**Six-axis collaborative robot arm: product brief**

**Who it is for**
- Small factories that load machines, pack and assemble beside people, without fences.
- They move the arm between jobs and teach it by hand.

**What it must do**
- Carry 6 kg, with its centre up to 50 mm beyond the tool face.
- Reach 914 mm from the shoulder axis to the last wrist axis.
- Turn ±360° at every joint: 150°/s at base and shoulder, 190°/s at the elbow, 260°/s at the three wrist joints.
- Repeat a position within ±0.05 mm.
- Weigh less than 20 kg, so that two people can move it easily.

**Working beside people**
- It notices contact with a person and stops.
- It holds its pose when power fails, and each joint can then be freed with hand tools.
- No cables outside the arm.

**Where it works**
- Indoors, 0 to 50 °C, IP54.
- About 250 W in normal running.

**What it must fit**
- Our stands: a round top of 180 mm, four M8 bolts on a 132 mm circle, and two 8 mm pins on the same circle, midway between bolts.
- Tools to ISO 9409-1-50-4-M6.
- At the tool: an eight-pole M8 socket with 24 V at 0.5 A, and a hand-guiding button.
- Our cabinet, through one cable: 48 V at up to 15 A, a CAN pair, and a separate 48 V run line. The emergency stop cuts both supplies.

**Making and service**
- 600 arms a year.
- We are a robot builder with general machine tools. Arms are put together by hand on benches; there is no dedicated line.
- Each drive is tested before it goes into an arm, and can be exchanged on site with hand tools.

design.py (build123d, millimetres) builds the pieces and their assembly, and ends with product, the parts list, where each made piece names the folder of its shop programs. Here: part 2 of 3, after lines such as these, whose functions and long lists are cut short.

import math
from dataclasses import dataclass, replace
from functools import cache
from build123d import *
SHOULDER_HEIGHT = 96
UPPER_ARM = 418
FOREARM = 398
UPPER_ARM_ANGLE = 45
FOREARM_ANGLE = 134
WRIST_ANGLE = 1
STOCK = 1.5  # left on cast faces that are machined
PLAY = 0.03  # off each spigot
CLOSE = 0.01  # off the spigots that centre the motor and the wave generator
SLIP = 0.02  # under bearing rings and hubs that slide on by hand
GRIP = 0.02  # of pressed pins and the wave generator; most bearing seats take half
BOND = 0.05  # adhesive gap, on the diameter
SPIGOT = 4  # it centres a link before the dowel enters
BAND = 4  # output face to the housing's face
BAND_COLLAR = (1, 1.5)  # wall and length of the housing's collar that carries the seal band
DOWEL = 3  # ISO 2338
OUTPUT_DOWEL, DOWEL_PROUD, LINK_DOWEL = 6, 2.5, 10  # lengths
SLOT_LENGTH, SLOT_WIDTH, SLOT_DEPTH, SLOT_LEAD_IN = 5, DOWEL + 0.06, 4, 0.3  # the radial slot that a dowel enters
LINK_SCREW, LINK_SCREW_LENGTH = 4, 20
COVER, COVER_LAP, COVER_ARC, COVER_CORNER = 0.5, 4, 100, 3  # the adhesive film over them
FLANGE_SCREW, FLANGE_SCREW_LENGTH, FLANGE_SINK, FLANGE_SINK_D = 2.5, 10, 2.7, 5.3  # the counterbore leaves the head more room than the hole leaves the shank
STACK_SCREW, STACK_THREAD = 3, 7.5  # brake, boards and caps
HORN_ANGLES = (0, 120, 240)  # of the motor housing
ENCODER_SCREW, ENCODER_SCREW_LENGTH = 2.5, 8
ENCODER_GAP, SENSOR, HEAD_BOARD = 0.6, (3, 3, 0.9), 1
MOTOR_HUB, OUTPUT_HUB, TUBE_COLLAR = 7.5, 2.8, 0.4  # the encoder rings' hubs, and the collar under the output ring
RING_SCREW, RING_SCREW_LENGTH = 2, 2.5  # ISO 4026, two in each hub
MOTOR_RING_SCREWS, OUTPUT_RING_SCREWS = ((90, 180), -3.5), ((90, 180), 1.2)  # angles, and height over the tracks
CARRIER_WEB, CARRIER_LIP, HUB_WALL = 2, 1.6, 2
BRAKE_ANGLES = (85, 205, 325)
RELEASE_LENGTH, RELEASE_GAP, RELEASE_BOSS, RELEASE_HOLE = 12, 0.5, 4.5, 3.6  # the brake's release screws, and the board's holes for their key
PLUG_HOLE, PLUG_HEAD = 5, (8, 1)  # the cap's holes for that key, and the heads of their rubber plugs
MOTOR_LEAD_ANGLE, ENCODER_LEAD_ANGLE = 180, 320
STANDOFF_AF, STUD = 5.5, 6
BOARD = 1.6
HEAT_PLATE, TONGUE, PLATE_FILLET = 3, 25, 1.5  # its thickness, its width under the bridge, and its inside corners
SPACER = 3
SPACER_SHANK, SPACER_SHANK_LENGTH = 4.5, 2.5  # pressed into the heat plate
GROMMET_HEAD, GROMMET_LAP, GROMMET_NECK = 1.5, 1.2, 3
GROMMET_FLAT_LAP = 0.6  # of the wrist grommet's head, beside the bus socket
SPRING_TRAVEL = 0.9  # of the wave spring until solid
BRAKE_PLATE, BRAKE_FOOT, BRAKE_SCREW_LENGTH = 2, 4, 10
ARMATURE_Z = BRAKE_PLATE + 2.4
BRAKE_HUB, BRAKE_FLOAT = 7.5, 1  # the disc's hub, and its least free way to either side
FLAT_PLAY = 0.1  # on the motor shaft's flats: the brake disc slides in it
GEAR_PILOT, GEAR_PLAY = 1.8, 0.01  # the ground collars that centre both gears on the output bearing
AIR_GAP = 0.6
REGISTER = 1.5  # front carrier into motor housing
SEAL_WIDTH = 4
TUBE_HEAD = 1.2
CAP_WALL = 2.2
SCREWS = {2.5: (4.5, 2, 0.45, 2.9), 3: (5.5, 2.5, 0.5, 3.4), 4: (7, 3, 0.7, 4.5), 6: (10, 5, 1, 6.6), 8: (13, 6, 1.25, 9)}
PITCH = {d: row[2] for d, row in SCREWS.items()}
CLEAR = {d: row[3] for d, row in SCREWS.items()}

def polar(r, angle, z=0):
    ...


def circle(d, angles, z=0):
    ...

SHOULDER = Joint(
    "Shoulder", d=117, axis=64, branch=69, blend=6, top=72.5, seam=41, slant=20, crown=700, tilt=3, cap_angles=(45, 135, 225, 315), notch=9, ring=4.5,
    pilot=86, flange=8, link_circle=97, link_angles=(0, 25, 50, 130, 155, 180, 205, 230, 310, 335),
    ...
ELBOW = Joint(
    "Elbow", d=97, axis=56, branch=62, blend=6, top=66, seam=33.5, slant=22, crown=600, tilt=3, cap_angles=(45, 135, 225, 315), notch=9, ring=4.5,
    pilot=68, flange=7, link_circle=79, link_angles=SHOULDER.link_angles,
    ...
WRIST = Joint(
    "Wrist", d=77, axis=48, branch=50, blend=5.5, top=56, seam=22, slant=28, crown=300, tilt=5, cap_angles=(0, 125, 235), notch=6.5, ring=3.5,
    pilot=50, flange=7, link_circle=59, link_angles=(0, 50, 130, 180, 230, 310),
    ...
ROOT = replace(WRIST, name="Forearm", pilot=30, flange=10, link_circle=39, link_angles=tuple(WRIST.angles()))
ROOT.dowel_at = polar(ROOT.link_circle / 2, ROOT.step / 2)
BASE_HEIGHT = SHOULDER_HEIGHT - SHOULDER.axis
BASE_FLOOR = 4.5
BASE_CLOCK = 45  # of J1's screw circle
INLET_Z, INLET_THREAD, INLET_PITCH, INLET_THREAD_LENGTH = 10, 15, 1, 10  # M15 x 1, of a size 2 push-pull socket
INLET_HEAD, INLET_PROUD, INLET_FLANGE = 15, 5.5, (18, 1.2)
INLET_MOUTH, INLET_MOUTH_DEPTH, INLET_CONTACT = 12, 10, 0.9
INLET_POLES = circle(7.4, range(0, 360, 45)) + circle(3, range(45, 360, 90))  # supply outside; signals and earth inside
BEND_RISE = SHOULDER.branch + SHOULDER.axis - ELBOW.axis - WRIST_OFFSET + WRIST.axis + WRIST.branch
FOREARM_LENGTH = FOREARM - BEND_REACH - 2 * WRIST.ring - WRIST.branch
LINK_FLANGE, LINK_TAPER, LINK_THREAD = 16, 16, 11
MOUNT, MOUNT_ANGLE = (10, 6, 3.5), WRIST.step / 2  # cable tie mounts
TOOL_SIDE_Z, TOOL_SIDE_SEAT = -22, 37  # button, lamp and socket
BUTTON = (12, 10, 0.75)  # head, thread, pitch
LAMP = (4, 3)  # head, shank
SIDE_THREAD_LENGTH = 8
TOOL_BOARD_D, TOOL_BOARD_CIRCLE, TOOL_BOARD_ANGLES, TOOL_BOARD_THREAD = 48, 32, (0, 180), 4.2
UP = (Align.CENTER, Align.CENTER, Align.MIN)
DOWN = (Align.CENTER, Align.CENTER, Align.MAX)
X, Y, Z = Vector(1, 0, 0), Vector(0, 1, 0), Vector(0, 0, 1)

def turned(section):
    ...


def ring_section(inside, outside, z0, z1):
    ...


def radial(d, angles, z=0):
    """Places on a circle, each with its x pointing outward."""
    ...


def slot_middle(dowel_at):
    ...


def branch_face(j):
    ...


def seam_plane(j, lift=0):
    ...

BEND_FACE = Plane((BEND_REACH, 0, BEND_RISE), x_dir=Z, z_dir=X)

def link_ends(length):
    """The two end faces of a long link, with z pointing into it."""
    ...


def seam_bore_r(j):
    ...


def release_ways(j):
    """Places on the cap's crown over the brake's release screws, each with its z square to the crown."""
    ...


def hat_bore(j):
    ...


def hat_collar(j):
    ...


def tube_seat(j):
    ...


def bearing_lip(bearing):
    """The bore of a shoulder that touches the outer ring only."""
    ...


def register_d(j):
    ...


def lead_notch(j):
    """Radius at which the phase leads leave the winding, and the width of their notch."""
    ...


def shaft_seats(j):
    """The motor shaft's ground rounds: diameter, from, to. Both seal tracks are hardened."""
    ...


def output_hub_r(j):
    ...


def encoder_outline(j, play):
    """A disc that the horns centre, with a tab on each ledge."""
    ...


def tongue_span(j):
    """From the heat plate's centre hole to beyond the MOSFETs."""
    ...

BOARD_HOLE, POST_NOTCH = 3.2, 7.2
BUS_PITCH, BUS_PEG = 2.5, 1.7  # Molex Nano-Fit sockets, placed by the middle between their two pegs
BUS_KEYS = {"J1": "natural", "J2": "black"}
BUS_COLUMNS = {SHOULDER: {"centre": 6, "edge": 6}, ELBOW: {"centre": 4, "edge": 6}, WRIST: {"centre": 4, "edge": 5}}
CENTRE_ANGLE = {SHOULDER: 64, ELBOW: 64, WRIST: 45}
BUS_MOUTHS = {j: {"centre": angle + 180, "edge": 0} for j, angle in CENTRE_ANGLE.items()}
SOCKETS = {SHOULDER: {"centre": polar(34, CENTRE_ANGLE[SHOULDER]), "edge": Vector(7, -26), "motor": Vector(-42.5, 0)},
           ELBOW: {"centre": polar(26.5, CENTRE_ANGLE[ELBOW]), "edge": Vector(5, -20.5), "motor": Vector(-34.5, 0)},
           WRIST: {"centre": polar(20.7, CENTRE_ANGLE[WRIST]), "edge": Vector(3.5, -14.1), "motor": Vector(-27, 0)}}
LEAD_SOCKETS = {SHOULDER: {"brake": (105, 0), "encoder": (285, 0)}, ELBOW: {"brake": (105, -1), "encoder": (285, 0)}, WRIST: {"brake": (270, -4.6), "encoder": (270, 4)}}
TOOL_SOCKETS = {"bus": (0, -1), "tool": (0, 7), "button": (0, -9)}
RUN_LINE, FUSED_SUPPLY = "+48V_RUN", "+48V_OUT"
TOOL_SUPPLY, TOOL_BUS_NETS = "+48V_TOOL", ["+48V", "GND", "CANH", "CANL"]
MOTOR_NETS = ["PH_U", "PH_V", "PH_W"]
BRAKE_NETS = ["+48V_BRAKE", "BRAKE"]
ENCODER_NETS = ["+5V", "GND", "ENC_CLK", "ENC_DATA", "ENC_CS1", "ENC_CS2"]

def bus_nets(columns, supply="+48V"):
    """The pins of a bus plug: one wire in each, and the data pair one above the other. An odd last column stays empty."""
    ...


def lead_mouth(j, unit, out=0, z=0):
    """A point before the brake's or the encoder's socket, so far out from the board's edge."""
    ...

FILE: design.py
@cache
def make_drive_board(j):
    """Its rim is scalloped for the output screws, so that a finished joint is bolted on or taken off with its board in place."""
    posts, ways = circle(j.circle, j.cap_angles), circle(j.circle, j.access_angles)
    with BuildPart() as board:
        with BuildSketch():
            Circle(j.board_d / 2)
            with BuildSketch(mode=Mode.SUBTRACT):  # two flats key the grommet
                Circle(j.bore / 2 + 1)
                Rectangle(j.board_d, j.bore, mode=Mode.INTERSECT)
            with Locations(posts):
                Circle(POST_NOTCH / 2, mode=Mode.SUBTRACT)
            with Locations(ways):
                Circle(j.access / 2, mode=Mode.SUBTRACT)
            for post, screw_way in ((a, b) for a in posts for b in ways if (a - b).length < POST_NOTCH):
                SlotCenterPoint((post + screw_way) / 2, post, POST_NOTCH, mode=Mode.SUBTRACT)
            for angle, distance in (j.wire_gap, *[(angle, j.lead_gap) for angle, _ in LEAD_SOCKETS[j].values()]):
                with Locations(radial(2 * distance, [angle])):
                    Rectangle(20, j.board_d, align=(Align.MIN, Align.CENTER), mode=Mode.SUBTRACT)
        extrude(amount=BOARD)
        with Locations(circle(j.stack_circle, HORN_ANGLES)):
            Hole(BOARD_HOLE / 2)
        with Locations(circle(j.stack_circle, j.release_angles)):
            Hole(RELEASE_HOLE / 2)
        for name, columns in BUS_COLUMNS[j].items():
            with Locations(Pos(SOCKETS[j][name]) * Rot(0, 0, BUS_MOUTHS[j][name])):
                with GridLocations(0, BUS_PITCH * (columns - 1), 1, 2):
                    Hole(BUS_PEG / 2)
    return board.part


def make_shoulder_drive_board():
    return make_drive_board(SHOULDER)


def make_elbow_drive_board():
    return make_drive_board(ELBOW)


def make_wrist_drive_board():
    return make_drive_board(WRIST)


@cache
def make_loom_grommet(j):
    """Snaps into the board's centre hole, which passes the plug. A cable tie round its neck clamps the loom, which twists freely from there down, in a flared bore.
    The knife cut that lets the loom in is left out"""
    hole, bore, top = j.bore / 2 + 1, j.loom / 2, BOARD + GROMMET_HEAD
    with BuildPart() as grommet:
        add(turned([(bore + 1.3, -GROMMET_HEAD), (bore + 2.6, -GROMMET_HEAD), (bore + 2.9, 0.5), (hole - 2.2, 0.5), (hole - 2, -GROMMET_HEAD), (hole - 0.4, -GROMMET_HEAD),
                    (hole + 0.5, -0.4), (hole + 0.2, 0), (hole + 0.2, BOARD), (hole + GROMMET_LAP, BOARD), (hole + GROMMET_LAP, top, 0.4), (bore + 1.2, top),
                    (bore + 1.2, top + GROMMET_NECK), (bore, top + GROMMET_NECK), (bore, top)]))
        with Locations(radial(j.bore + 0.4, (90, 270), BOARD)):
            Box(2, j.bore, 5, align=(Align.MIN, Align.CENTER, Align.MAX), mode=Mode.SUBTRACT)
        if j is WRIST:
            with Locations(radial(j.bore + 2 * GROMMET_FLAT_LAP, (90, 270), BOARD)):
                Box(2, j.bore, 5, align=(Align.MIN, Align.CENTER, Align.CENTER), mode=Mode.SUBTRACT)
    return grommet.part


def make_shoulder_loom_grommet():
    return make_loom_grommet(SHOULDER)


def make_elbow_loom_grommet():
    return make_loom_grommet(ELBOW)


def make_wrist_loom_grommet():
    return make_loom_grommet(WRIST)


def make_tool_board():
    with BuildPart() as board:
        Cylinder(TOOL_BOARD_D / 2, BOARD, align=UP)
        with Locations(circle(TOOL_BOARD_CIRCLE, TOOL_BOARD_ANGLES)):
            Hole(BOARD_HOLE / 2)
    return board.part


# ---------------------------------------------------------------- bought units

@cache
def make_roller_outer_ring(j):
    r, z0, mid, v = j.roller_circle / 2 + 0.1, j.output + j.hat, j.race_z - j.race / 2, j.race / 6
    with BuildPart() as ring:
        add(turned([(r, z0 + GEAR_PILOT + 0.3), (hat_collar(j) / 2, z0 + GEAR_PILOT + 0.3), (hat_collar(j) / 2, z0, 0.3), (j.gear_d / 2, z0, 0.3),
                    (j.gear_d / 2, j.race_z, 0.3), (r, j.race_z), (r, mid + v), (r + v, mid), (r, mid - v)]))
        with Locations(circle(j.circle, j.angles(j.clock), j.race_z)):
            Hole(CLEAR[j.screw] / 2)
        with Locations(circle(j.circle - 1, j.flange_angles, z0)):
            Cylinder(FLANGE_SCREW / 2, 8, align=UP, mode=Mode.SUBTRACT)
    return ring.part


@cache
def make_roller_inner_ring(j):
    """The crossed rollers are drawn as one ridge"""
    r, z0, z1, mid, v = j.roller_circle / 2, j.output + j.hat + 1, j.spline_z - j.spline_w, j.race_z - j.race / 2, j.race / 6
    with BuildPart() as ring:
        add(turned([(j.teeth_d / 2 + 1.2, z0, 1), (r, z0), (r, mid - v), (r + v, mid), (r, mid + v), (r, z1 + GEAR_PILOT),
                    ((j.spline_d + GEAR_PLAY) / 2, z1 + GEAR_PILOT, 0.3), ((j.spline_d + GEAR_PLAY) / 2, z1), (j.teeth_d / 2 + 1.2, z1)]))
        with Locations(circle(j.spline_circle, j.angles(j.access_angle + j.step / 2), z1)):
            Cylinder(j.screw / 2, 8, align=DOWN, mode=Mode.SUBTRACT)
    return ring.part


@cache
def make_circular_spline(j):
    z0 = j.spline_z - j.spline_w
    with BuildPart() as spline:
        add(turned([(j.teeth_d / 2 + 0.2, z0), (j.spline_d / 2, z0, 0.3), (j.spline_d / 2, j.spline_z, 0.3), (j.teeth_d / 2 + 0.2, j.spline_z)]))
        with Locations(circle(j.spline_circle, j.angles(j.access_angle + j.step / 2), j.spline_z)):
            Hole(CLEAR[j.screw] / 2)
    return spline.part


@cache
def make_flexspline(j):
    r, z1, teeth = j.teeth_d / 2, j.output + j.hat, j.spline_z - j.spline_w
    bore, collar = hat_bore(j) / 2, (hat_collar(j) - GEAR_PLAY) / 2
    with BuildPart() as hat:
        add(turned([(bore, j.output), (j.gear_d / 2, j.output), (j.gear_d / 2, z1), (collar, z1), (collar, z1 + GEAR_PILOT, 0.3), (bore, z1 + GEAR_PILOT), (bore, z1),
                    (r - 0.4, z1, 0.8), (r - 0.4, teeth - 1), (r, teeth), (r, j.cam_end), (r - 0.8, j.cam_end), (r - 0.8, z1 - 0.4, 1), (bore, z1 - 0.4)]))
        with Locations(circle(j.circle, j.angles(j.clock), z1)):
            Hole(CLEAR[j.screw] / 2)
        with Locations(circle(j.circle - 1, j.flange_angles, z1)):
            Hole(CLEAR[FLANGE_SCREW] / 2)
    return hat.part


def hub_bore(j):
    """The bore with two flats that fits the ends of the motor shaft."""
    with BuildPart() as bore:
        with BuildSketch():
            Circle(j.seat / 2)
            Rectangle(j.flats + FLAT_PLAY, 2 * j.seat, mode=Mode.INTERSECT)
        extrude(amount=j.head_z)
    return bore.part


@cache
def make_wave_generator(j):
    """The oval cam and its thin ball bearing are drawn round"""
    r, z0 = j.teeth_d / 2 - 0.9, j.cam_z + 1
    balls = r * 0.82
    with BuildPart() as cam:
        add(turned([(0, j.cam_z), (j.seat / 2 + 3, j.cam_z), (j.seat / 2 + 3, z0), (balls, z0), (balls, z0 + 1), (r - 1.2, z0 + 1), (r - 1.2, z0), (r, z0, 0.3),
                    (r, j.cam_end, 0.3), (r - 1.2, j.cam_end), (r - 1.2, j.cam_end - 1), (balls, j.cam_end - 1), (balls, j.cam_end), (0, j.cam_end)]))
        add(hub_bore(j), mode=Mode.SUBTRACT)
        with Locations((0, 0, j.cam_end)):  # lead-in of the flats
            Cone(j.flats / 2 - 0.1, j.seat / 2 - 0.05, 1, align=DOWN, mode=Mode.SUBTRACT)
    return cam.part


@cache
def make_stator(j):
    outside, inside, _, stack, winding, rim = j.motor
    r0, r1, z0, z1 = inside / 2 + 1.3, outside / 2 - rim, j.stack_z, j.stack_end
    with BuildPart() as stator:
        add(turned([(inside / 2, z0), (r0, z0), (r0, z0 - winding, 1), (r1, z0 - winding, 1), (r1, z0), (outside / 2, z0), (outside / 2, z1), (r1, z1),
                    (r1, z1 + winding, 1), (r0, z1 + winding, 1), (r0, z1), (inside / 2, z1)]))
        with Locations((0, 0, z0 - winding), (0, 0, z1 + winding)):  # eighteen coils
            with PolarLocations((r0 + r1) / 2, 18, start_angle=10):
                Box(r1 - r0 + 2, 0.9, winding * 1.5, mode=Mode.SUBTRACT)
    return stator.part


@cache
def make_rotor(j):
    outside = j.motor[1] - 2 * AIR_GAP
    with BuildPart() as rotor:
        add(turned(ring_section(j.motor[2], outside, j.rotor_z, j.stack_end + 2)))
        with PolarLocations(outside / 2, 16):  # sixteen magnets
            Box(4, 0.5, j.back_z, align=UP, mode=Mode.SUBTRACT)
    return rotor.part


@cache
def make_bearing_inner_ring(bearing):
    """The balls are drawn as one ridge"""
    bore, outside, width = bearing
    r, v = bore / 2 + (outside - bore) / 6, width / 4
    return turned([(bore / 2, 0, 0.2), (r, 0), (r, v), (r + v, 2 * v), (r, 3 * v), (r, width), (bore / 2, width, 0.2)])


@cache
def make_bearing_outer_ring(bearing):
    bore, outside, width = bearing
    r, v, shield = bore / 2 + (outside - bore) / 6 + 0.05, width / 4, bearing_lip(bearing) / 2
    return turned([(r, 0.3), (shield, 0.3), (shield, 0), (outside / 2, 0, 0.2), (outside / 2, width, 0.2), (shield, width), (shield, width - 0.3), (r, width - 0.3),
                   (r, 3 * v), (r + v, 2 * v), (r, v)])


@cache
def make_wave_washer(j):
    """Three waves, drawn as flat crests 0.1 into the bearing that they press"""
    with BuildPart() as washer:
        add(turned(ring_section(bearing_lip(j.bearing), j.bearing[1] - 0.4, -0.1, j.spring)))
        for z, way, first in ((SPRING_TRAVEL, DOWN, 0), (j.spring - SPRING_TRAVEL, UP, 60)):
            with Locations(radial(j.bearing[1], (first, first + 120, first + 240), z)):
                Box(j.bearing[1] * 0.4, j.bearing[1] * 0.4, 3, align=way, mode=Mode.SUBTRACT)
    return washer.part


@cache
def make_shaft_seal(shaft, seat):
    lip, r = shaft / 2, seat / 2 + GRIP
    return turned([(lip, 0.8), (lip + 0.8, 0.3), (lip + 1.2, 2.8), (r - 0.9, 2.8), (r - 0.9, 0), (r, 0), (r, SEAL_WIDTH, 0.3), (lip + 0.5, SEAL_WIDTH), (lip, 1.3)])


@cache
def make_circlip(j):
    groove, thickness = j.circlip
    with BuildPart() as clip:
        with BuildSketch():
            with Locations((0, -0.5)):
                Circle(groove / 2 + j.seat / 16 + 1)
            with Locations((-2.6, groove / 2 + 1.6), (2.6, groove / 2 + 1.6)):
                Circle(2)
                Circle(0.8, mode=Mode.SUBTRACT)
            Circle(groove / 2, mode=Mode.SUBTRACT)
            Rectangle(1.6, groove, align=(Align.CENTER, Align.MIN), mode=Mode.SUBTRACT)
        extrude(amount=thickness)
    return clip.part


@cache
def make_brake_body(j):
    """Friction plate, armature and magnet, on three sleeves. A release screw stands in each of the armature's three ears, its tip just off the motor housing.
    The cap's own key reaches them through the plugged holes in the cap and those in the board: a turn and a half on each opens the brake without power."""
    d, height = j.brake
    with BuildPart() as brake:
        with BuildSketch():
            Circle(d / 2)
            with Locations(radial(j.stack_circle / 2, BRAKE_ANGLES)):
                SlotCenterToCenter(j.stack_circle / 2, 5.6)
            Circle(j.seat / 2 + 3, mode=Mode.SUBTRACT)
        extrude(amount=BRAKE_PLATE)
        with Locations(circle(j.stack_circle, BRAKE_ANGLES)):
            Cylinder(2.7, BRAKE_FOOT, align=UP)
            Hole(BOARD_HOLE / 2)
        with BuildSketch(Plane.XY.offset(ARMATURE_Z)):
            Circle(d / 2)
            with Locations(radial(j.stack_circle / 2, j.release_angles)):
                SlotCenterToCenter(j.stack_circle / 2, 5.6)
            Circle(j.seat / 2 + 3, mode=Mode.SUBTRACT)
        extrude(amount=1.6)
        with Locations(circle(j.stack_circle, j.release_angles, ARMATURE_Z)):
            Cylinder(2.7, RELEASE_BOSS, align=UP)
            Hole(STACK_SCREW / 2)
        add(turned(ring_section(j.seat + 6, d, BRAKE_PLATE + 4.2, height)))
        with Locations(circle(d - 3, BRAKE_ANGLES)):
            Cylinder(1.3, height, align=UP)
    return brake.part


@cache
def make_brake_disc(j):
    """It floats on the shaft's flats, so that armature and plate grip it between them."""
    hub, r = j.seat / 2 + 2.4, j.brake[0] / 2 - 3.4
    with BuildPart() as disc:
        add(turned([(0, 0), (hub - 1, 0), (hub, 1), (hub, BRAKE_PLATE + 0.1), (r, BRAKE_PLATE + 0.1), (r, BRAKE_PLATE + 2.3), (hub, BRAKE_PLATE + 2.3),
                    (hub, BRAKE_HUB), (0, BRAKE_HUB)]))
        add(hub_bore(j), mode=Mode.SUBTRACT)
    return disc.part


def ring_screw_places(screws, r, lift=0):
    """Places round a hub, each with its z pointing outward."""
    angles, z = screws
    return [place * Rot(0, 90, 0) for place in radial(2 * r, angles, z + lift)]


@cache
def make_motor_encoder_ring(j):
    """Both rings have their tracks at z = 0. Each slides onto a shoulder and is locked by two set screws."""
    bore, outer, inner, hub = j.nose[0] / 2, j.encoder[0] / 2, j.encoder[1] / 2 + 0.8, j.seat / 2 + 2.4
    with BuildPart() as ring:
        add(turned([(bore, -MOTOR_HUB), (hub, -MOTOR_HUB), (hub, -3.4), (outer, -3.4), (outer, 0), (inner, 0), (inner, -1.9), (bore, -1.9)]))
        with Locations(ring_screw_places(MOTOR_RING_SCREWS, bore + RING_SCREW_LENGTH)):
            Cylinder(RING_SCREW / 2, bore, align=DOWN, mode=Mode.SUBTRACT)
            Cylinder(RING_SCREW / 2 + 0.1, outer, align=UP, mode=Mode.SUBTRACT)
    return ring.part


@cache
def make_output_encoder_ring(j):
    bore, outer, hub = j.tube_d / 2, j.encoder[1] / 2, output_hub_r(j)
    with BuildPart() as ring:
        add(turned([(bore + 0.5, -1.4), (outer, -1.4), (outer, 0), (hub, 0), (hub, OUTPUT_HUB), (bore, OUTPUT_HUB), (bore, 0), (bore + 0.5, 0)]))
        with Locations(ring_screw_places(OUTPUT_RING_SCREWS, hub)):
            Cylinder(RING_SCREW / 2, bore, mode=Mode.SUBTRACT)
    return ring.part


@cache
def make_ring_screw():
    with BuildPart() as screw:
        add(turned([(0, -RING_SCREW_LENGTH), (RING_SCREW / 2, -RING_SCREW_LENGTH, 0.24), (RING_SCREW / 2, 0), (0, 0)]))
        with BuildSketch():
            RegularPolygon(0.45, 6, major_radius=False)
        extrude(amount=-1, mode=Mode.SUBTRACT)
    return screw.part


def encoder_lead(j):
    """Where the read head's wires leave it, below its board."""
    return polar(j.encoder[0] / 2 + 3.5, ENCODER_LEAD_ANGLE, -2)


@cache
def make_read_head(j):
    with BuildPart() as head:
        extrude(encoder_outline(j, 0.1), amount=HEAD_BOARD)
        Hole(output_hub_r(j) + 0.4)
        with Locations(circle(j.stack_circle, j.ledge_angles)):
            Hole(CLEAR[ENCODER_SCREW] / 2)
        with Locations((0, j.encoder[0] / 2 - 2), (0, 2 - j.encoder[1] / 2)):  # one sensor over each ring
            Box(*SENSOR, align=DOWN)
        with Locations(Pos(encoder_lead(j)) * Rot(0, 0, ENCODER_LEAD_ANGLE)):
            Box(5, 4, 4, align=(Align.CENTER, Align.MIN, Align.CENTER))
    return head.part


@cache
def make_thermal_pad(j):
    """Under the whole bridge, and on to the two nearest horns; squeezed 0.3."""
    hole, tip = tongue_span(j)
    with BuildPart() as pad:
        with BuildSketch():
            Circle(j.plate_d / 2 - 0.5)
            RectangleRounded(tip, TONGUE, 1, align=(Align.MAX, Align.CENTER))
            Circle(hole, mode=Mode.SUBTRACT)
            with Locations((-j.stack_circle / 5, 0)):
                Rectangle(j.d, j.d, align=(Align.MIN, Align.CENTER), mode=Mode.SUBTRACT)
        extrude(amount=SPACER + 0.3)
    return pad.part


@cache
def make_screw(d, length):
    head, key = SCREWS[d][:2]
    with BuildPart() as screw:
        add(turned([(0, -length), (d / 2, -length), (d / 2, 0), (head / 2, 0), (head / 2, d, d / 10), (0, d)]))
        with BuildSketch(Plane.XY.offset(d)):
            RegularPolygon(key / 2, 6, major_radius=False)
        extrude(amount=-0.55 * d, mode=Mode.SUBTRACT)
    return screw.part


@cache
def make_dowel(length):
    return turned([(0, 0), (DOWEL / 2, 0, 0.3), (DOWEL / 2, length, 0.3), (0, length)])


@cache
def make_standoff(length, stud):
    with BuildPart() as standoff:
        with BuildSketch():
            RegularPolygon(STANDOFF_AF / 2, 6, major_radius=False, rotation=30)
        extrude(amount=length)
        Cylinder(STACK_SCREW / 2, stud, align=DOWN)
        with Locations((0, 0, length)):
            Cylinder(STACK_SCREW / 2, STUD + 1, align=DOWN, mode=Mode.SUBTRACT)
    return standoff.part


@cache
def make_spacer():
    return turned(ring_section(BOARD_HOLE, 6, 0, SPACER))


@cache
def make_press_spacer():
    shank = SPACER_SHANK / 2 + GRIP
    return turned([(BOARD_HOLE / 2, -SPACER_SHANK_LENGTH), (shank, -SPACER_SHANK_LENGTH, 0.3), (shank, 0), (3, 0), (3, SPACER), (BOARD_HOLE / 2, SPACER)])


@cache
def make_release_plug():
    """It snaps into the cap, with the underside of its head at z = 0."""
    (head, proud), shank, back = PLUG_HEAD, PLUG_HOLE / 2 + GRIP, -CAP_WALL - 0.1
    return turned([(0, back - 1.4), (shank - 0.6, back - 1.4), (shank + 0.4, back - 0.3), (shank + 0.4, back), (shank, back), (shank, 0),
                   (head / 2, 0), (head / 2, proud, 0.4), (0, proud)])


def make_base_socket():
    flange, thickness = INLET_FLANGE
    floor = INLET_PROUD - INLET_MOUTH_DEPTH
    with BuildPart() as socket:
        add(turned([(0, -INLET_THREAD_LENGTH), (INLET_THREAD / 2, -INLET_THREAD_LENGTH), (INLET_THREAD / 2, 0), (flange / 2, 0), (flange / 2, thickness, 0.4),
                    (INLET_HEAD / 2, thickness), (INLET_HEAD / 2, INLET_PROUD, 0.4), (INLET_MOUTH / 2, INLET_PROUD), (INLET_MOUTH / 2, floor), (0, floor)]))
        with Locations(radial(INLET_HEAD + 1, (90, 270), thickness)):  # spanner flats
            Box(2, INLET_HEAD, INLET_PROUD, align=UP, mode=Mode.SUBTRACT)
        with Locations([pole + Z * floor for pole in INLET_POLES]):
            Cylinder(INLET_CONTACT / 2, 5, align=UP)
    return socket.part


def make_socket(head, proud, thread, length, poles):
    with BuildPart() as socket:
        add(turned([(0, -length), (thread / 2, -length), (thread / 2, 0), (head / 2, 0), (head / 2, proud, 0.6), (thread / 2 - 1, proud), (thread / 2 - 1, 1), (0, 1)]))
        with GridLocations(1, head + 1, 1, 2):  # spanner flats
            Box(head, 2, proud, align=UP, mode=Mode.SUBTRACT)
        with PolarLocations(thread / 4, poles):
            Cylinder(thread / 20, 8, mode=Mode.SUBTRACT)
    return socket.part


def make_button():
    head, thread, _ = BUTTON
    return turned([(0, -SIDE_THREAD_LENGTH), (thread / 2, -SIDE_THREAD_LENGTH), (thread / 2, 0), (head / 2, 0), (head / 2, 2, 0.5), (head / 2 - 1.3, 2),
                   (head / 2 - 1.3, 2.8, 0.6), (1.2, 2.8), (0.8, 2.4), (0, 2.4)])


def make_light_pipe():
    return turned([(0, -12), (LAMP[1] / 2 + GRIP, -12, 0.3), (LAMP[1] / 2 + GRIP, 0), (LAMP[0] / 2, 0), (LAMP[0] / 2, 1.6, 0.4), (0, 1.6)])


def make_tie_mount():
    """Its foot is rounded to lie in a bore; a tie passes either way."""
    with BuildPart() as mount:
        Box(*MOUNT, align=UP)
        with Locations((0, 0, seam_bore_r(ROOT))):
            Cylinder(seam_bore_r(ROOT), MOUNT[0], rotation=(0, 90, 90), mode=Mode.INTERSECT)
        chamfer(mount.edges().group_by(Axis.Z)[-1].filter_by(Axis.Y), 1)
        with Locations((0, 0, 1)):
            Box(3.2, MOUNT[1], 1.5, align=UP, mode=Mode.SUBTRACT)
            Box(MOUNT[0], 3.2, 1.5, align=UP, mode=Mode.SUBTRACT)
    return mount.part


# ---------------------------------------------------------------- places

ALONG_UPPER_ARM, ALONG_FOREARM, ALONG_WRIST = (X.rotate(Axis.Y, -a) for a in (UPPER_ARM_ANGLE, FOREARM_ANGLE, WRIST_ANGLE))
SHOULDER_AT = Z * SHOULDER_HEIGHT - Y * (SHOULDER.branch + SHOULDER.axis)
ELBOW_AT = SHOULDER_AT + ALONG_UPPER_ARM * UPPER_ARM
WRIST_1_AT = ELBOW_AT + Y * (ELBOW.axis + BEND_RISE) + ALONG_FOREARM * FOREARM
WRIST_2_AT = WRIST_1_AT - Y * (WRIST.axis + WRIST.branch)
WRIST_3_AT = WRIST_2_AT - ALONG_WRIST * (WRIST.axis + WRIST.branch)

SIZE = {1: SHOULDER, 2: SHOULDER, 3: ELBOW, 4: WRIST, 5: WRIST, 6: WRIST}
# J2, J3 and J4 are screwed to the long links
ONLY_IN = {"housing": (1, 3, 5, 6), "link housing": (2, 4), "access cover": (2, 3, 4)}
# Each housing: where its two axes cross, the way to its branch, the way to its cap
CROSSINGS = {1: (Z * SHOULDER_HEIGHT, -Y, Z), 2: (SHOULDER_AT, ALONG_UPPER_ARM, -Y), 3: (ELBOW_AT, -ALONG_UPPER_ARM, -Y),
             4: (WRIST_1_AT, -ALONG_FOREARM, Y), 5: (WRIST_2_AT, Y, ALONG_WRIST), 6: (WRIST_3_AT, ALONG_WRIST, ALONG_WRIST.cross(Y))}
HOUSING = {k: Location(Plane(at - cap * SIZE[k].axis, x_dir=branch, z_dir=cap)) for k, (at, branch, cap) in CROSSINGS.items()}
BRANCH = {k: HOUSING[k] * Location(branch_face(j)) for k, j in SIZE.items()}
BEND = Location(Plane(HOUSING[3].position, x_dir=ALONG_FOREARM, z_dir=Y))
TOOL = HOUSING[6]
# Each output flange is clocked by the link that it is screwed to
OUTPUT = {1: Pos(0, 0, BASE_HEIGHT) * Rot(0, 0, BASE_CLOCK), 2: BRANCH[1], 3: BEND * Rot(180, 0, 0), 4: BRANCH[5], 5: BRANCH[6], 6: TOOL}
UNCLOCKED = ("output encoder ring", "output ring screw")  # locked at any angle: here, with the set screws between the horns
SEAMS = {SHOULDER: BRANCH[2], ELBOW: BRANCH[3], ROOT: BEND * Location(BEND_FACE), WRIST: BRANCH[4]}


@cache
def layout(j):
    """Every part of a joint: what carries it, and its places there."""
    at, over = lambda *heights: [Pos(0, 0, z) for z in heights], Rot(180, 0, 0)
    return {
        "housing": ("housing", at(0)), "link housing": ("housing", at(0)), "access cover": ("housing", [Rot(0, 0, 180 - COVER_ARC / 2)]),
        "cap": ("housing", at(0)), "cap gasket": ("housing", [Location(seam_plane(j))]),
        "front carrier": ("housing", at(0)), "motor housing": ("housing", at(0)), "stator": ("housing", at(0)),
        "circular spline": ("housing", at(0)), "crossed roller inner ring": ("housing", at(0)), "shaft seal": ("housing", at(j.spline_z)),
        "bearing outer ring": ("housing", at(j.bearing_z, j.back_z)), "wave washer": ("housing", at(j.back_z + j.bearing[2])),
        "brake body": ("housing", at(j.brake_z)), "encoder read head": ("housing", at(j.head_z)), "heat plate": ("housing", at(j.plate_z)),
        "thermal pad": ("housing", at(j.post_z)), "drive board": ("housing", at(j.board_z)), "loom grommet": ("housing", at(j.board_z)),
        "spline screw": ("housing", radial(j.spline_circle, j.angles(j.access_angle + j.step / 2), j.web_z)),
        "motor screw": ("housing", radial(j.circle, j.motor_angles, j.deck_z)),
        "drive screw": ("housing", radial(j.circle, j.drive_angles, j.deck_z + j.deck)),
        "brake screw": ("housing", radial(j.stack_circle, BRAKE_ANGLES, j.brake_z + BRAKE_FOOT)),
        "release screw": ("housing", radial(j.stack_circle, j.release_angles, j.brake_z + RELEASE_GAP + RELEASE_LENGTH)),
        "encoder carrier": ("housing", at(j.carrier_z)), "tube bearing outer ring": ("housing", at(j.carrier_z + CARRIER_LIP)),
        "encoder screw": ("housing", radial(j.stack_circle, j.ledge_angles, j.carrier_z + CARRIER_WEB)),
        "board spacer": ("housing", radial(j.stack_circle, HORN_ANGLES, j.post_z)),
        "board screw": ("housing", radial(j.stack_circle, HORN_ANGLES, j.board_z + BOARD)),
        "cap post": ("housing", radial(j.circle, j.cap_angles, j.post_z)),
        "cap screw": ("housing", radial(j.circle, j.cap_angles, j.post_z + j.post + CAP_WALL)),
        "release plug": ("housing", release_ways(j)),
        "motor shaft": ("rotor", at(0)), "rotor": ("rotor", at(0)), "wave generator": ("rotor", at(0)), "circlip": ("rotor", at(j.cam_z - j.circlip[1])),
        "bearing inner ring": ("rotor", at(j.bearing_z, j.back_z)), "brake disc": ("rotor", at(j.brake_z)), "motor encoder ring": ("rotor", at(j.track_z)),
        "output flange": ("output", at(0)), "cable tube": ("output", at(0)), "flexspline": ("output", at(0)), "crossed roller outer ring": ("output", at(0)),
        "slide ring": ("output", at(0)), "seal band": ("housing", at(0)), "output encoder ring": ("output", at(j.track_z)),
        "nose seal": ("output", [Pos(0, 0, j.boss_z) * over]), "tube bearing inner ring": ("output", at(j.carrier_z + CARRIER_LIP)),
        "output dowel": ("output", [Pos(j.dowel_at) * Pos(0, 0, -DOWEL_PROUD)]),
        "motor ring screw": ("rotor", ring_screw_places(MOTOR_RING_SCREWS, (j.nose[0] - SLIP) / 2 + RING_SCREW_LENGTH, j.track_z)),
        "output ring screw": ("output", ring_screw_places(OUTPUT_RING_SCREWS, (j.tube_d - SLIP) / 2 + RING_SCREW_LENGTH, j.track_z)),
        "flange screw": ("output", [place * over for place in radial(j.circle - 1, j.flange_angles, FLANGE_SINK)]),
        "output screw": ("output", radial(j.circle, j.angles(j.clock), j.race_z)),
    }


def joints_with(j, part):
    return [k for k in ONLY_IN.get(part, SIZE) if SIZE[k] is j]


def fitted(j, part, piece):
    """The copies of a piece in all joints of one size."""
    carrier, places = layout(j)[part]
    return [(OUTPUT if carrier == "output" and part not in UNCLOCKED else HOUSING)[k] * place * piece for k in joints_with(j, part) for place in places]


def link_screws(j):
    head = Pos(0, 0, j.ring + j.flange) if j is ROOT else Pos(0, 0, -j.flange) * Rot(180, 0, 0)
    return [SEAMS[j] * place * head * make_screw(LINK_SCREW, LINK_SCREW_LENGTH) for place in radial(j.link_circle, j.link_angles)]


# ---------------------------------------------------------------- ratings, joins and order of the joints

AXES = {1: "base", 2: "shoulder", 3: "elbow", 4: "wrist 1", 5: "wrist 2", 6: "wrist 3"}
LINKS = ["foot", "turret", "upper arm", "forearm", "wrist link 1", "wrist link 2", "tool"]
TRAVEL = 360
# Lasting and peak N m, degrees a second; the motor's N m, amps and rpm; the brake's N m and watts
RATINGS = {SHOULDER: (133, 217, 150, 1.4, 10, 3000, 2, 10), ELBOW: (60, 107, 190, 0.75, 7.2, 3500, 1.1, 8), WRIST: (13.5, 34, 260, 0.25, 3.4, 5000, 0.25, 5)}

# Grams of stator and rotor, and the brake's as estimated
GRAMS = {SHOULDER: (334, 120, 330), ELBOW: (193, 72, 200), WRIST: (84, 33, 80)}
# Newtons on the floating rear bearing; the front one is bonded in and takes the wave generator's thrust both ways
PRELOAD = {SHOULDER: 60, ELBOW: 50, WRIST: 15}
EFFICIENCY = 0.8  # of the reducers
WHITE = "#dddfde"


def named(k, part):
    """The copies of a part in joint k."""
    j = SIZE[k]
    count, joints = len(layout(j)[part][1]), joints_with(j, part)
    return [f"{j.name} {part}-{joints.index(k) * count + n + 1}" for n in range(count) if k in joints]


def one(k, part):
    return named(k, part)[0]


def casting(k):
    return (named(k, "housing") or named(k, "link housing"))[0]


def carried(k, carrier):
    return [name for part, (on, _) in layout(SIZE[k]).items() if on == carrier for name in named(k, part)]


def point(frame, *at):
    return [round(v, 3) for v in (frame * Pos(*at)).position]


def way(frame, *along):
    return [round(v, 6) for v in (frame * Pos(Vector(*along).normalized())).position - frame.position]


def thread(d, start, end, male=False, pitch=None):
    return {"male": male, "d": d, "pitch": pitch or PITCH[d], "from": list(start), "to": list(end)}


def threads(d, circle_d, angles, z0, z1):
    return [thread(d, at + Z * z0, at + Z * z1) for at in circle(circle_d, angles)]


def ring_threads(screws, bore):
    return [thread(RING_SCREW, point(place, Z * RING_SCREW_LENGTH), point(place, Z * 0), pitch=0.4) for place in ring_screw_places(screws, bore / 2)]


def screw(d, length, finish="blackened steel", kind="with thread lock"):
    return {"bought": f"ISO4762 M{d:g}x{length:g} {kind}", "finish": finish}


def standoff(length, stud):
    return {"bought": f"male-female hexagon standoff M3 x {length:g} + {stud}, 5.5 across flats, brass", "material": "brass", "finish": "brass", "grams": round(length * 0.22, 1),
            "threads": [thread(STACK_SCREW, Z * 0, Z * -stud, male=True), thread(STACK_SCREW, Z * length, Z * (length - STUD - 1))]}


SPACER_SLEEVE = {"bought": "aluminium spacer, plain, M3 x 3", "material": "aluminium", "finish": "aluminium", "grams": 0.2}
PRESS_SPACER = {"bought": f"press-in spacer for M3, plain bore, 6 x {SPACER}, knurled shank {SPACER_SHANK}", "material": "brass", "finish": "nickel", "grams": 0.7}
SET_SCREW = {"bought": f"ISO4026 M{RING_SCREW}x{RING_SCREW_LENGTH} with thread lock", "finish": "stainless steel"}


def joint_pieces(j):
    rated, peak, _, torque, amps, rpm, hold, watts = RATINGS[j]
    bore, outside, width = j.bearing
    made = {"housing": ("aluminium A356", f"{WHITE} paint"), "link housing": ("aluminium A356", f"{WHITE} paint"), "access cover": ("PET", f"{WHITE} plastic"),
            "cap": ("PC-ABS", f"{WHITE} plastic"), "cap gasket": ("foam", "light grey rubber"),
            "slide ring": ("PTFE", "white plastic"), "seal band": ("rubber NBR", "#777b79 rubber"), "seam ring": ("aluminium 6061-T6", "chrome"),
            "output flange": ("aluminium 6061-T6", "aluminium"), "cable tube": ("aluminium 6061-T6", "dark grey anodised aluminium"),
            "front carrier": ("aluminium 6061-T6", "aluminium"), "motor housing": ("aluminium 6061-T6", "aluminium"), "motor shaft": ("steel C45", "steel"),
            "encoder carrier": ("aluminium 6061-T6", "aluminium"), "heat plate": ("aluminium 5052-H32", "aluminium"),
            "drive board": ("FR4", "green"), "loom grommet": ("rubber NBR", "black rubber")}
    pieces = {part: {"folder": f"{j.name} {part}".lower().replace(" ", "_"), "material": material, "finish": finish}
              for part, (material, finish) in made.items() if joints_with(j, part)}
    steel = lambda name, solid: {"bought": name, "material": "bearing steel", "finish": "bright steel", "grams": round(solid.volume * 0.0078, 1)}
    reducer = f"strain wave reducer, high-torque hat set {j.size}, {j.ratio} to 1, {peak} N m peak, hollow"
    roller = f"crossed roller bearing {j.teeth_d + 2.4:.0f} x {j.gear_d} x {j.race}, bolted, sealed, with pilots for the hat set"
    ball = f"thin section ball bearing {bore} x {outside} x {width}, shielded, C3"
    tube_ball = "thin section ball bearing {} x {} x {}, shielded".format(*j.tube_bearing)
    seal = lambda shaft, seat: {"bought": f"radial shaft seal G {shaft} x {seat} x {SEAL_WIDTH}, NBR", "material": "rubber NBR", "finish": "black rubber", "grams": round(shaft / 10)}
    motor = f"frameless torque motor {j.motor[0]} x {j.motor[3]}, bore {j.motor[2]}, {torque} N m, 48 V, {amps} A, {rpm} rpm"
    brake = f"spring-applied brake {hold} N m, 48 V {watts} W, slim, bore {j.seat}, {j.brake[0]} x {j.brake[1]}, with release threads"
    encoder = f"dual magnetic encoder {j.encoder[0]} and {j.encoder[1]}, absolute 19 bit, non-volatile turn counter, two rings and read head, 5 V"
    pieces |= {
        "circular spline": steel(reducer, make_circular_spline(j)), "flexspline": steel(reducer, make_flexspline(j)), "wave generator": steel(reducer, make_wave_generator(j)),
        "crossed roller outer ring": steel(roller, make_roller_outer_ring(j)) | {"threads": threads(FLANGE_SCREW, j.circle - 1, j.flange_angles, j.output + j.hat, j.output + j.hat + 8)},
        "crossed roller inner ring": steel(roller, make_roller_inner_ring(j)) | {
            "threads": threads(j.screw, j.spline_circle, j.angles(j.access_angle + j.step / 2), j.spline_z - j.spline_w, j.spline_z - j.spline_w - 8)},
        "bearing inner ring": steel(ball, make_bearing_inner_ring(j.bearing)), "bearing outer ring": steel(ball, make_bearing_outer_ring(j.bearing)),
        "tube bearing inner ring": steel(tube_ball, make_bearing_inner_ring(j.tube_bearing)), "tube bearing outer ring": steel(tube_ball, make_bearing_outer_ring(j.tube_bearing)),
        "stator": {"bought": motor, "material": "laminated silicon steel and copper, potted", "finish": "copper", "grams": GRAMS[j][0]},
        "rotor": {"bought": motor, "material": "steel ring with neodymium magnets", "finish": "nickel", "grams": GRAMS[j][1]},
        "brake body": {"bought": brake, "material": "mild steel S235", "finish": "zinc steel", "grams": round(GRAMS[j][2] * 0.85),
                       "threads": threads(STACK_SCREW, j.stack_circle, j.release_angles, ARMATURE_Z + RELEASE_BOSS, ARMATURE_Z)},
        "brake disc": {"bought": brake, "material": "steel hub with lined disc", "finish": "blackened steel", "grams": round(GRAMS[j][2] * 0.15)},
        "motor encoder ring": {"bought": encoder, "material": "aluminium", "finish": "black anodised aluminium", "grams": round(make_motor_encoder_ring(j).volume * 0.003),
                               "threads": ring_threads(MOTOR_RING_SCREWS, j.nose[0])},
        "output encoder ring": {"bought": encoder, "material": "aluminium", "finish": "black anodised aluminium", "grams": round(make_output_encoder_ring(j).volume * 0.003),
                                "threads": ring_threads(OUTPUT_RING_SCREWS, j.tube_d)},
        "motor ring screw": SET_SCREW, "output ring screw": SET_SCREW, "release screw": screw(STACK_SCREW, RELEASE_LENGTH, "stainless steel", "with nylon patch"),
        "encoder read head": {"bought": encoder, "material": "FR4", "finish": "green", "grams": round(make_read_head(j).volume * 0.002)},
        "wave washer": {"bought": f"wave spring washer for a {outside} mm bearing, {PRELOAD[j]} N, free height {2 * j.spring:g}", "material": "spring steel", "finish": "bright steel",
                        "grams": round(make_wave_washer(j).volume * 0.0078, 2), "flexible": True},
        "shaft seal": seal(bore, j.seal_d), "nose seal": seal(*j.nose),
        "release plug": {"bought": f"rubber hole plug for a {PLUG_HOLE} mm hole in a {CAP_WALL} mm wall, NBR", "material": "rubber NBR", "finish": "light grey rubber",
                         "grams": 0.15, "flexible": True},
        "circlip": {"bought": f"shaft circlip DIN 471 {j.seat} x {j.circlip[1]}", "material": "spring steel", "finish": "blackened steel",
                    "grams": round(make_circlip(j).volume * 0.0078, 1), "flexible": True},
        "thermal pad": {"bought": "thermal gap pad 3 W/mK, die cut, adhesive on one side", "material": "silicone", "finish": "light blue rubber", "grams": round(make_thermal_pad(j).volume * 0.003)},
        "encoder screw": screw(ENCODER_SCREW, ENCODER_SCREW_LENGTH), "cap post": standoff(j.post, STUD), "board spacer": PRESS_SPACER, "output dowel": {"bought": f"ISO2338 {DOWEL}x{OUTPUT_DOWEL}"},
        "flange screw": screw(FLANGE_SCREW, FLANGE_SCREW_LENGTH), "link screw": screw(LINK_SCREW, LINK_SCREW_LENGTH), "brake screw": screw(STACK_SCREW, BRAKE_SCREW_LENGTH),
        "board screw": screw(STACK_SCREW, 14), "cap screw": screw(STACK_SCREW, 8, "stainless steel", "with sealing head and nylon patch")}
    pieces |= {f"{part} screw": screw(j.screw, length) for part, length in zip(("output", "spline", "motor", "drive"), j.lengths)}
    return {f"{j.name} {part}": entry for part, entry in pieces.items()}


def fit(d, z, size, **more):
    """A round seat on a piece's own axis."""
    return {"at": [0, 0, z], "d": d, "size": size, **more}


def pin_hole(j, z):
    return {"at": list(j.dowel_at + Z * z), "size": "H7", "position": 0.05}


def level(d, z, angle=90):
    """A face in an axial stack: the rotor's, the encoder gap's or the seal lip's."""
    return {"at": list(polar(d / 2, angle, z)), "place": 0.05}


def link_face(j, frame, inward=-1):
    """The pilot bore and the flanks of the dowel's slot."""
    flank = j.dowel_at.normalized().rotate(Axis.Z, 90) * SLOT_WIDTH / 2
    return [{"at": point(frame, Z * 2 * inward), "d": j.pilot, "size": "H7"},
            *[{"at": point(frame, slot_middle(j.dowel_at) + flank * side + Z * 2 * inward), "place": 0.025} for side in (1, -1)]]


def seam_ring_fits(j):
    return [*[fit(j.pilot - PLAY, z, "h7", position=0.03) for z in (-SPIGOT / 2, j.ring + SPIGOT / 2)], pin_hole(j, j.ring / 2)]


def drawing(features):
    return {"general": "ISO 2768-mK", "features": features}


def joint_tolerances(j):
    (bore, outside, width), close = j.bearing, {"position": 0.02, "ra": 0.8}
    grades = {"nose seal": "h8", "cam": "js5", "shaft seal": "h8", "front bearing": j.front_fit[1], "rotor": "h7"}
    rim, between = j.gear_d - 2, j.access_angle + j.step / 3
    casting = [fit(j.can_d, j.deck_z + j.deck / 2, "H7"), level(rim, j.deck_z, between), level(j.d - 2, BAND + BAND_COLLAR[1]),
               *link_face(j, Location(branch_face(j)))]
    features = {
        "output flange": [fit(j.pilot - PLAY, -SPIGOT / 2, "h7"), pin_hole(j, 2), fit(tube_seat(j), 2, "JS7"), fit(hat_bore(j) - PLAY, j.output + 0.5, "js7"),
                          fit(j.nose[1], j.boss_z - 2, "H8"), level(rim, 0, between), level(rim, j.output, between), level(tube_seat(j) + 2, TUBE_HEAD - SPIGOT)],
        "cable tube": [fit(tube_seat(j) + j.tube_grip, 2, "js7"), fit(j.tube_d - SLIP, j.tube_end - 2, "js7"), level(j.tube_d + TUBE_COLLAR, j.track_z),
                       fit(j.tube_d - SLIP + 2 * TUBE_COLLAR, j.track_z - 0.5, "h9")],
        "front carrier": [fit(outside + SLIP, j.bearing_z + 2, "JS6", **close), fit(j.spline_d + CLOSE, j.spline_z - 1.5, "JS6", **close),
                          fit(register_d(j) - CLOSE, j.web_z - 1, "js6", position=0.025, ra=0.8), fit(j.seal_d, j.spline_z + 2, "H8"), level(outside - 1, j.bearing_z),
                          level(rim, j.web_z - REGISTER, between)],
        "motor housing": [fit(outside + SLIP, j.back_z + 2, "JS7", **close), fit(register_d(j), j.web_z - 0.5, "H6", **close),
                          fit(j.motor[0] + BOND, j.stack_z + 2, "H7", position=0.03), fit(j.can_d - PLAY, j.deck_z + 3, "h7"),
                          level(outside - 1, j.back_z + width + j.spring), level(rim, j.deck_z, between), level(j.horn_bore + 1.5, j.head_z, j.ledge_angle),
                          {"at": [j.horn_bore / 2, 0, j.carrier_z], "size": "H7"}],
        "motor shaft": [*[fit(d, z1 - 2, grades.get(seat, "js6"), position=0.01, ra=0.4) for seat, (d, _, z1) in shaft_seats(j).items()],
                        fit(j.seat - PLAY, j.brake_z + 2, "h8"), fit(j.tube_d + 1, j.stack_z, "H9"),
                        *[{"at": [side * j.flats / 2, 0, z], "place": 0.025} for side in (1, -1) for z in (j.cam_end - 2, j.brake_z + 2)],
                        *[level(bore + 1, z) for z in (j.rotor_z - 1, j.back_z)], level(j.nose[0] + 0.5, j.ring_z)],
        "encoder carrier": [fit(j.tube_bearing[1] + SLIP, CARRIER_LIP + 2, "JS7"), fit(j.horn_bore - PLAY, CARRIER_WEB / 2, "h8")],
        "seam ring": seam_ring_fits(j), "housing": casting, "link housing": casting}
    return {f"{j.name} {part}": drawing(listed) for part, listed in features.items() if joints_with(j, part)}


def link_tolerances(length, *ends):
    return drawing([feature for j, face in zip(ends, link_ends(length)) for feature in link_face(j, Location(face), 1)])


def joint_joins(k):
    pairs = [("stator", "motor housing", "glue"), ("rotor", "motor shaft", "glue"), ("wave generator", "motor shaft", "press"), ("bearing outer ring", "front carrier", "glue"),
             ("thermal pad", "heat plate", "glue"), ("cable tube", "output flange", "press"), ("output dowel", "output flange", "press"),
             ("shaft seal", "front carrier", "press"), ("nose seal", "output flange", "press"), ("tube bearing outer ring", "encoder carrier", "glue")]
    # gasket and cover are self-adhesive
    return [*[[one(k, a), one(k, b), how] for a, b, how in pairs], *[[ring, one(k, "motor shaft"), "press"] for ring in named(k, "bearing inner ring")],
            *[[spacer, one(k, "heat plate"), "press"] for spacer in named(k, "board spacer")],
            *[[stopper, one(k, "cap"), "press"] for stopper in named(k, "release plug")],
            *[[film, casting(k), "glue"] for film in named(k, "cap gasket") + named(k, "access cover")]]


def put(k, side, travel, *parts):
    """A step along joint k's axis, from the cap side (1) or the output side (-1)."""
    names = [name for part in parts for name in ([part] if part[0] == "@" or part[-1].isdigit() else named(k, part))]
    return {"put": names, "from": way(HOUSING[k], 0, 0, side), "travel": travel}


def ring_steps(k, ring, screws):
    """An encoder ring, and its set screws from between the horns."""
    return [put(k, 1, 25, f"{ring} encoder ring"),
            *[{"put": [name], "from": way(HOUSING[k], polar(1, angle)), "travel": SIZE[k].r} for name, angle in zip(named(k, f"{ring} ring screw"), screws[0])]]


def cartridge_steps(k):
    """The drive is built, run in and calibrated on the bench. The bolted faces round its grease room get anaerobic flange sealant."""
    (front_in, rear_in), (front_out, rear_out) = named(k, "bearing inner ring"), named(k, "bearing outer ring")
    return [
        {"group": f"J{k} shaft", "steps": [{"put": named(k, "motor shaft")}, put(k, -1, 70, "rotor"), put(k, -1, 50, front_in, front_out), put(k, 1, 40, rear_in, rear_out)]},
        {"group": f"J{k} carrier", "steps": [
            {"put": named(k, "front carrier")}, put(k, -1, 20, "shaft seal"), put(k, 1, 50, f"@J{k} shaft"), put(k, -1, 40, "wave generator"), put(k, -1, 30, "circlip")]},
        {"group": f"J{k} motor", "steps": [{"put": named(k, "motor housing")}, put(k, -1, 50, "stator"), put(k, -1, 60, "wave washer")]},
        {"group": f"J{k} output", "steps": [{"put": named(k, "output flange")}, put(k, 1, 20, "nose seal"), put(k, -1, 130, "cable tube"), put(k, -1, 20, "output dowel")]},
        {"group": f"J{k} tube bearing", "steps": [{"put": named(k, "encoder carrier")}, put(k, 1, 20, "tube bearing outer ring", "tube bearing inner ring")]},
        {"group": f"J{k} plate", "steps": [{"put": named(k, "heat plate")}, *[put(k, 1, 20, part) for part in ("board spacer", "cap post", "thermal pad")]]},
        {"group": f"J{k} drive", "steps": [
            {"put": [one(k, "crossed roller inner ring"), one(k, "crossed roller outer ring")]}, put(k, -1, 50, "flexspline"), put(k, 1, 30, "circular spline"),
            put(k, 1, 40, f"@J{k} carrier"), put(k, 1, 70, "spline screw"), put(k, 1, 80, f"@J{k} motor"), put(k, 1, 80, "motor screw"),
            put(k, -1, 130, f"@J{k} output"), put(k, -1, 20, "flange screw"), put(k, 1, 40, "brake body", "brake disc"), put(k, 1, 40, "brake screw"),
            put(k, 1, 40, "release screw"), *ring_steps(k, "motor", MOTOR_RING_SCREWS), *ring_steps(k, "output", OUTPUT_RING_SCREWS),
            *[put(k, 1, 25, part) for part in ("encoder read head", f"@J{k} tube bearing", "encoder screw")]]}]


def housing_steps(k):
    """On the bench, cap end up: the joint is finished, its leads are plugged, and it is tested before it is bolted into the arm."""
    return [put(k, -1, 130, f"@J{k} drive"), put(k, 1, 110, "drive screw"), *(mount_steps(SIDE_MOUNTS[k], out=60) if k in SIDE_MOUNTS else ()),
            *[put(k, 1, 50, part) for part in (f"@J{k} plate", "drive board", "board screw")], put(k, -1, 20, "seal band"), put(k, -1, 20, "slide ring")]


def bolt_steps(k, side, group):
    return [put(k, side, 30, group), put(k, 1, 150, "output screw")]


def cap_steps(k):
    return [*[put(k, 1, 70, part) for part in ("cap gasket", "cap", "cap screw")],
            *[{"put": [name], "from": way(HOUSING[k] * place, Z), "travel": 20} for name, place in zip(named(k, "release plug"), release_ways(SIZE[k]))]]


def seam_copies(j):
    """Ring, dowel and screws of that seam."""
    return [f"{j.name} seam ring-1", f"Link dowel-{list(SEAMS).index(j) + 1}", *[f"{j.name} link screw-{n + 1}" for n in range(len(j.link_angles))]]


def shift(frame, by):
    return [round(v, 3) for v in (frame * Pos(by)).position - frame.position]


def seam_steps(j, end, between=()):
    """An empty housing is screwed to its link from behind, over its rim and through the holes in its back; the bend, through the forearm."""
    (ring, dowel, *screws), seam = seam_copies(j), SEAMS[j]
    onto = lambda name: {"put": [name], "from": way(seam, -Z), "travel": 20}
    steps = [onto(ring), onto(dowel), *between, onto(end)]
    if j is ROOT:
        return steps + [{"put": screws, "from": way(seam, Z), "travel": FOREARM_LENGTH + LINK_SCREW_LENGTH}]
    return steps + [{"put": screws, "from": way(seam, -Z), "travel": j.branch + j.r + LINK_SCREW_LENGTH}, onto(f"{j.name} access cover-1")]


# ---------------------------------------------------------------- wiring

def wall_mount(frame, r, angle, z):
    """A tie mount on the wall of a bore."""
    return frame * Location(Plane(polar(r, angle, z), x_dir=Z, z_dir=-polar(1, angle)))


def link_mount(j):
    if j is ROOT:
        return wall_mount(SEAMS[j], seam_bore_r(j), MOUNT_ANGLE, j.ring / 2)
    return wall_mount(SEAMS[j], j.pilot / 2 - STOCK, MOUNT_ANGLE, j.ring + LINK_FLANGE - 6)


SIDE_MOUNTS = {1: 6, 5: 7, 6: 8}  # housing: number of its mount
SIDE_MOUNT_AT = {SHOULDER: (-21.5, SHOULDER.board_z + 1), WRIST: (-40, WRIST.head_z - 0.5)}  # angle and height: above the branch's opening, between two screw ways
TOOL_MOUNT, TOOL_MOUNT_AT = 9, (180, -10.5)
MOUNTS = [Pos(-32, 0, BASE_FLOOR), *map(link_mount, SEAMS), *[wall_mount(HOUSING[k], SIZE[k].bore_r, *SIDE_MOUNT_AT[SIZE[k]]) for k in SIDE_MOUNTS],
          wall_mount(TOOL, WRIST.pilot / 2, *TOOL_MOUNT_AT)]
MOUNTED_ON = ["Base-1", "Upper arm-1", "Upper arm-1", "Forearm seam ring-1", "Forearm-1", *[casting(k) for k in SIDE_MOUNTS], "Tool flange-1"]
# Each section of the bus: its power wires, how many share each pole, and the pole's amps. Several thin wires bear more twist than one thick one
BUS_WIRES = {1: ("AWG22", 4, 15), 2: ("AWG22", 4, 15), 3: ("AWG22", 4, 10.5), 4: ("AWG24", 2, 5.2), 5: ("AWG26", 2, 3.5), 6: ("AWG26", 2, 2)}
# Through a joint the wires lie side by side, not laid up. The data pair is twisted by itself all along, and is listed as two wires
LOOM_WIRE = "PTFE flex"  # fine-stranded, and slippery on its neighbours
SIGNAL_WIRE = f"AWG26 {LOOM_WIRE}"
# Free lengths of the motor, brake and encoder leads, and of the loom from its grommet and from its side mount to the plugs
LEADS = {SHOULDER: (28, 38, 50), ELBOW: (24, 35, 45), WRIST: (19, 40, 40)}
TAILS = {SHOULDER: (32, 38), ELBOW: (24, None), WRIST: (30, 26)}


def mount_steps(*numbers, out=-30):
    return [{"put": [f"Tie mount-{n}"], "path": [shift(MOUNTS[n - 1], Z * 2), shift(MOUNTS[n - 1], X * out)]} for n in numbers]


def plug(k, ref, **more):
    keying = {"keyed": f"{BUS_KEYS[ref]} housing, with that colour's key"} if ref in BUS_KEYS else {}
    return {"board": one(k, "drive board"), "ref": ref, "after": one(k, "loom grommet" if ref in BUS_KEYS else "board screw"), **keying, **more}


def lead(copy, frame, at, out, row, pitch):
    return {"on": copy, "by": "lead", "at": point(frame, at), "out": way(frame, out), "row": way(frame, row), "pitch": pitch}


def tie(n, bundle, along=X):
    return {"tie": f"Tie mount-{n}", "at": point(MOUNTS[n - 1], 0, 0, MOUNT[2] + bundle / 2), "along": way(MOUNTS[n - 1], along)}


def grommet(k):
    copy = one(k, "loom grommet")
    return {"tie": copy, "after": copy, "at": point(HOUSING[k], 0, 0, SIZE[k].board_z + BOARD + GROMMET_HEAD + GROMMET_NECK / 2), "along": way(HOUSING[k], Z)}


def wires(nets, size, colours, amps):
    return [[net, f"from.{n}", f"to.{n}", f"{size} {colour}", amps] for n, (net, colour) in enumerate(zip(nets, colours.split()), 1)]


def bus(n):
    size, count, amps = BUS_WIRES[n]
    brakes = round(sum(RATINGS[SIZE[k]][7] for k in SIZE if k >= n) / 48, 1)
    cores = {"+48V": (f"{size} {LOOM_WIRE} red", amps / count), "GND": (f"{size} {LOOM_WIRE} black", round((amps + brakes) / count, 1)),
             RUN_LINE: (f"{SIGNAL_WIRE} yellow", brakes), "CANH": (f"{SIGNAL_WIRE} white", 0.05), "CANL": (f"{SIGNAL_WIRE} blue", 0.05)}
    plugs = bus_nets(count + 2, FUSED_SUPPLY if n > 3 else "+48V"), bus_nets(BUS_COLUMNS[SIZE[n]]["edge"])
    starts, ends = ([(pin, net) for pin, net in enumerate(nets, 1) if net] for nets in plugs)
    return [[net if source == net else f"{source}>{net}", f"from.{start}", f"to.{end}", *cores[net]] for (start, source), (end, net) in zip(starts, ends)]


def inlet_bus():
    """The supply takes the base socket's eight outer poles; the data pair, side by side, and the run line take inner ones."""
    inner = {"CANH": 1, "CANL": 2, RUN_LINE: 3}
    cores = sorted(bus(1), key=lambda wire: inner.get(wire[0], 0))
    return [[net, f"from.{pole}", *rest] for pole, (net, _, *rest) in enumerate(cores, 1)]


def tool_bus():
    pin = {net: n for n, net in enumerate([*bus_nets(BUS_COLUMNS[WRIST]["centre"]), TOOL_SUPPLY], 1)}
    cores = zip([TOOL_SUPPLY, *TOOL_BUS_NETS[1:]], TOOL_BUS_NETS, ("red", "black", "white", "blue"), (0.5, 0.5, 0.05, 0.05))
    return [[net if source == net else f"{source}>{net}", f"from.{pin[source]}", f"to.{n}", f"{SIGNAL_WIRE} {colour}", amps]
            for n, (source, net, colour, amps) in enumerate(cores, 1)]


def arch(k, end):
    """From the centre socket over into the grommet; in a wrist it swings aside as well."""
    j, length = SIZE[k], TAILS[SIZE[k]][0]
    return [end, length, point(HOUSING[k], polar(length / 4, CENTRE_ANGLE[j] - 90 * (j is WRIST), j.board_z + 11)), "grommet"]


def down_tube(k):
    return [point(HOUSING[k], Z * SIZE[k].tube_end * share) for share in (0.9, 0.6, 0.3, 0)]


def down_side(k):
    """From the edge socket past the board's flat, and down into the branch."""
    j = SIZE[k]
    angle, gap = j.wire_gap[0], (j.wire_gap[1] + j.bore_r) / 2
    return [point(HOUSING[k], at) for at in (polar(gap - 1, angle - 5, j.board_z + 1), polar(gap, angle, j.head_z - 2.5))]


def joint_leads(k):
    """These come with their units and hang loose until the board is in; they are listed where they are plugged"""
    j, frame = SIZE[k], HOUSING[k]
    rated, _, _, torque, amps, _, _, watts = RATINGS[j]
    climb = lambda unit, out: [lead_mouth(j, unit, out - 1, j.head_z), lead_mouth(j, unit, out, j.board_z)]
    units = {
        "motor": ("J3", lead(one(k, "stator"), frame, polar(lead_notch(j)[0], MOTOR_LEAD_ANGLE, j.back_z - 1), Z, Y, lead_notch(j)[1] / 4), [],
                  wires(MOTOR_NETS, "AWG20 PTFE" if j is WRIST else "AWG16 PTFE", "yellow green blue", round(amps * rated / (torque * j.ratio * EFFICIENCY), 1))),
        "brake": ("J4", lead(one(k, "brake body"), frame, polar(j.brake[0] / 2, j.brake_lead, j.brake_end - 4), polar(1, j.brake_lead), Z, 1),
                  [polar(j.lead_gap, j.brake_lead, j.brake_end - 2), *climb("brake", 6)],
                  wires(BRAKE_NETS, "AWG26 PTFE", "red black", round(watts / 48, 2))),
        "encoder": ("J5", lead(one(k, "encoder read head"), frame, encoder_lead(j) + Z * j.head_z, polar(1, ENCODER_LEAD_ANGLE - 90), polar(1, ENCODER_LEAD_ANGLE), 0.8),
                    [polar(j.stack_circle / 2, 297, j.head_z - 3), *climb("encoder", 5.5)],
                    wires(ENCODER_NETS, "AWG30 PTFE", "red black yellow green white blue", 0.1))}
    return [{"name": f"J{k} {unit} lead", "after": one(k, "board screw"), "ends": {"from": start, "to": plug(k, ref, fitted_in_place=unit == "motor")},
             "runs": [["from", length, *[point(frame, at) for at in via], "to"]], "wires": cores}
            for (unit, (ref, start, via, cores)), length in zip(units.items(), LEADS[j])]


def joint_loom(n, through, beside, length, bow):
    """From one joint's centre socket through its tube, into the housing that its output is screwed to. It twists between its two holds.
    It is tied into that housing while the branch is open, and its plug is drawn straight through the tube as the two are brought together."""
    j = SIZE[through]
    return {"name": f"J{through} loom", "after": f"Tie mount-{SIDE_MOUNTS[beside]}",
            "ends": {"from": plug(through, "J1"), "to": plug(beside, "J2")},
            "holds": {"grommet": grommet(through), "side": tie(SIDE_MOUNTS[beside], j.loom + 0.6)},
            "runs": [arch(through, "from"), ["grommet", length, *down_tube(through), *[point(BRANCH[beside], *at) for at in bow], "side"],
                     ["side", TAILS[j][1], point(HOUSING[beside], polar(j.wire_gap[1], j.wire_gap[0] - 6, j.board_z + 5)), "to"]], "wires": bus(n)}


def tool_lead(name, copy, angle, ref, length, cores):
    socket = Vector(TOOL_SOCKETS[name])
    return {"name": f"{name.capitalize()} lead", "after": copy,
            "ends": {"from": lead(copy, TOOL, polar(TOOL_SIDE_SEAT - SIDE_THREAD_LENGTH, angle, TOOL_SIDE_Z), -polar(1, angle), X, 0.8),
                     "to": {"board": "Tool board-1", "ref": ref, "fitted_in_place": name == "tool"}},
            "runs": [["from", length, point(TOOL, polar(22, angle, -20)), point(TOOL, polar(16, angle, -11)), point(TOOL, socket + polar(3, angle, -9)), "to"]], "wires": cores}
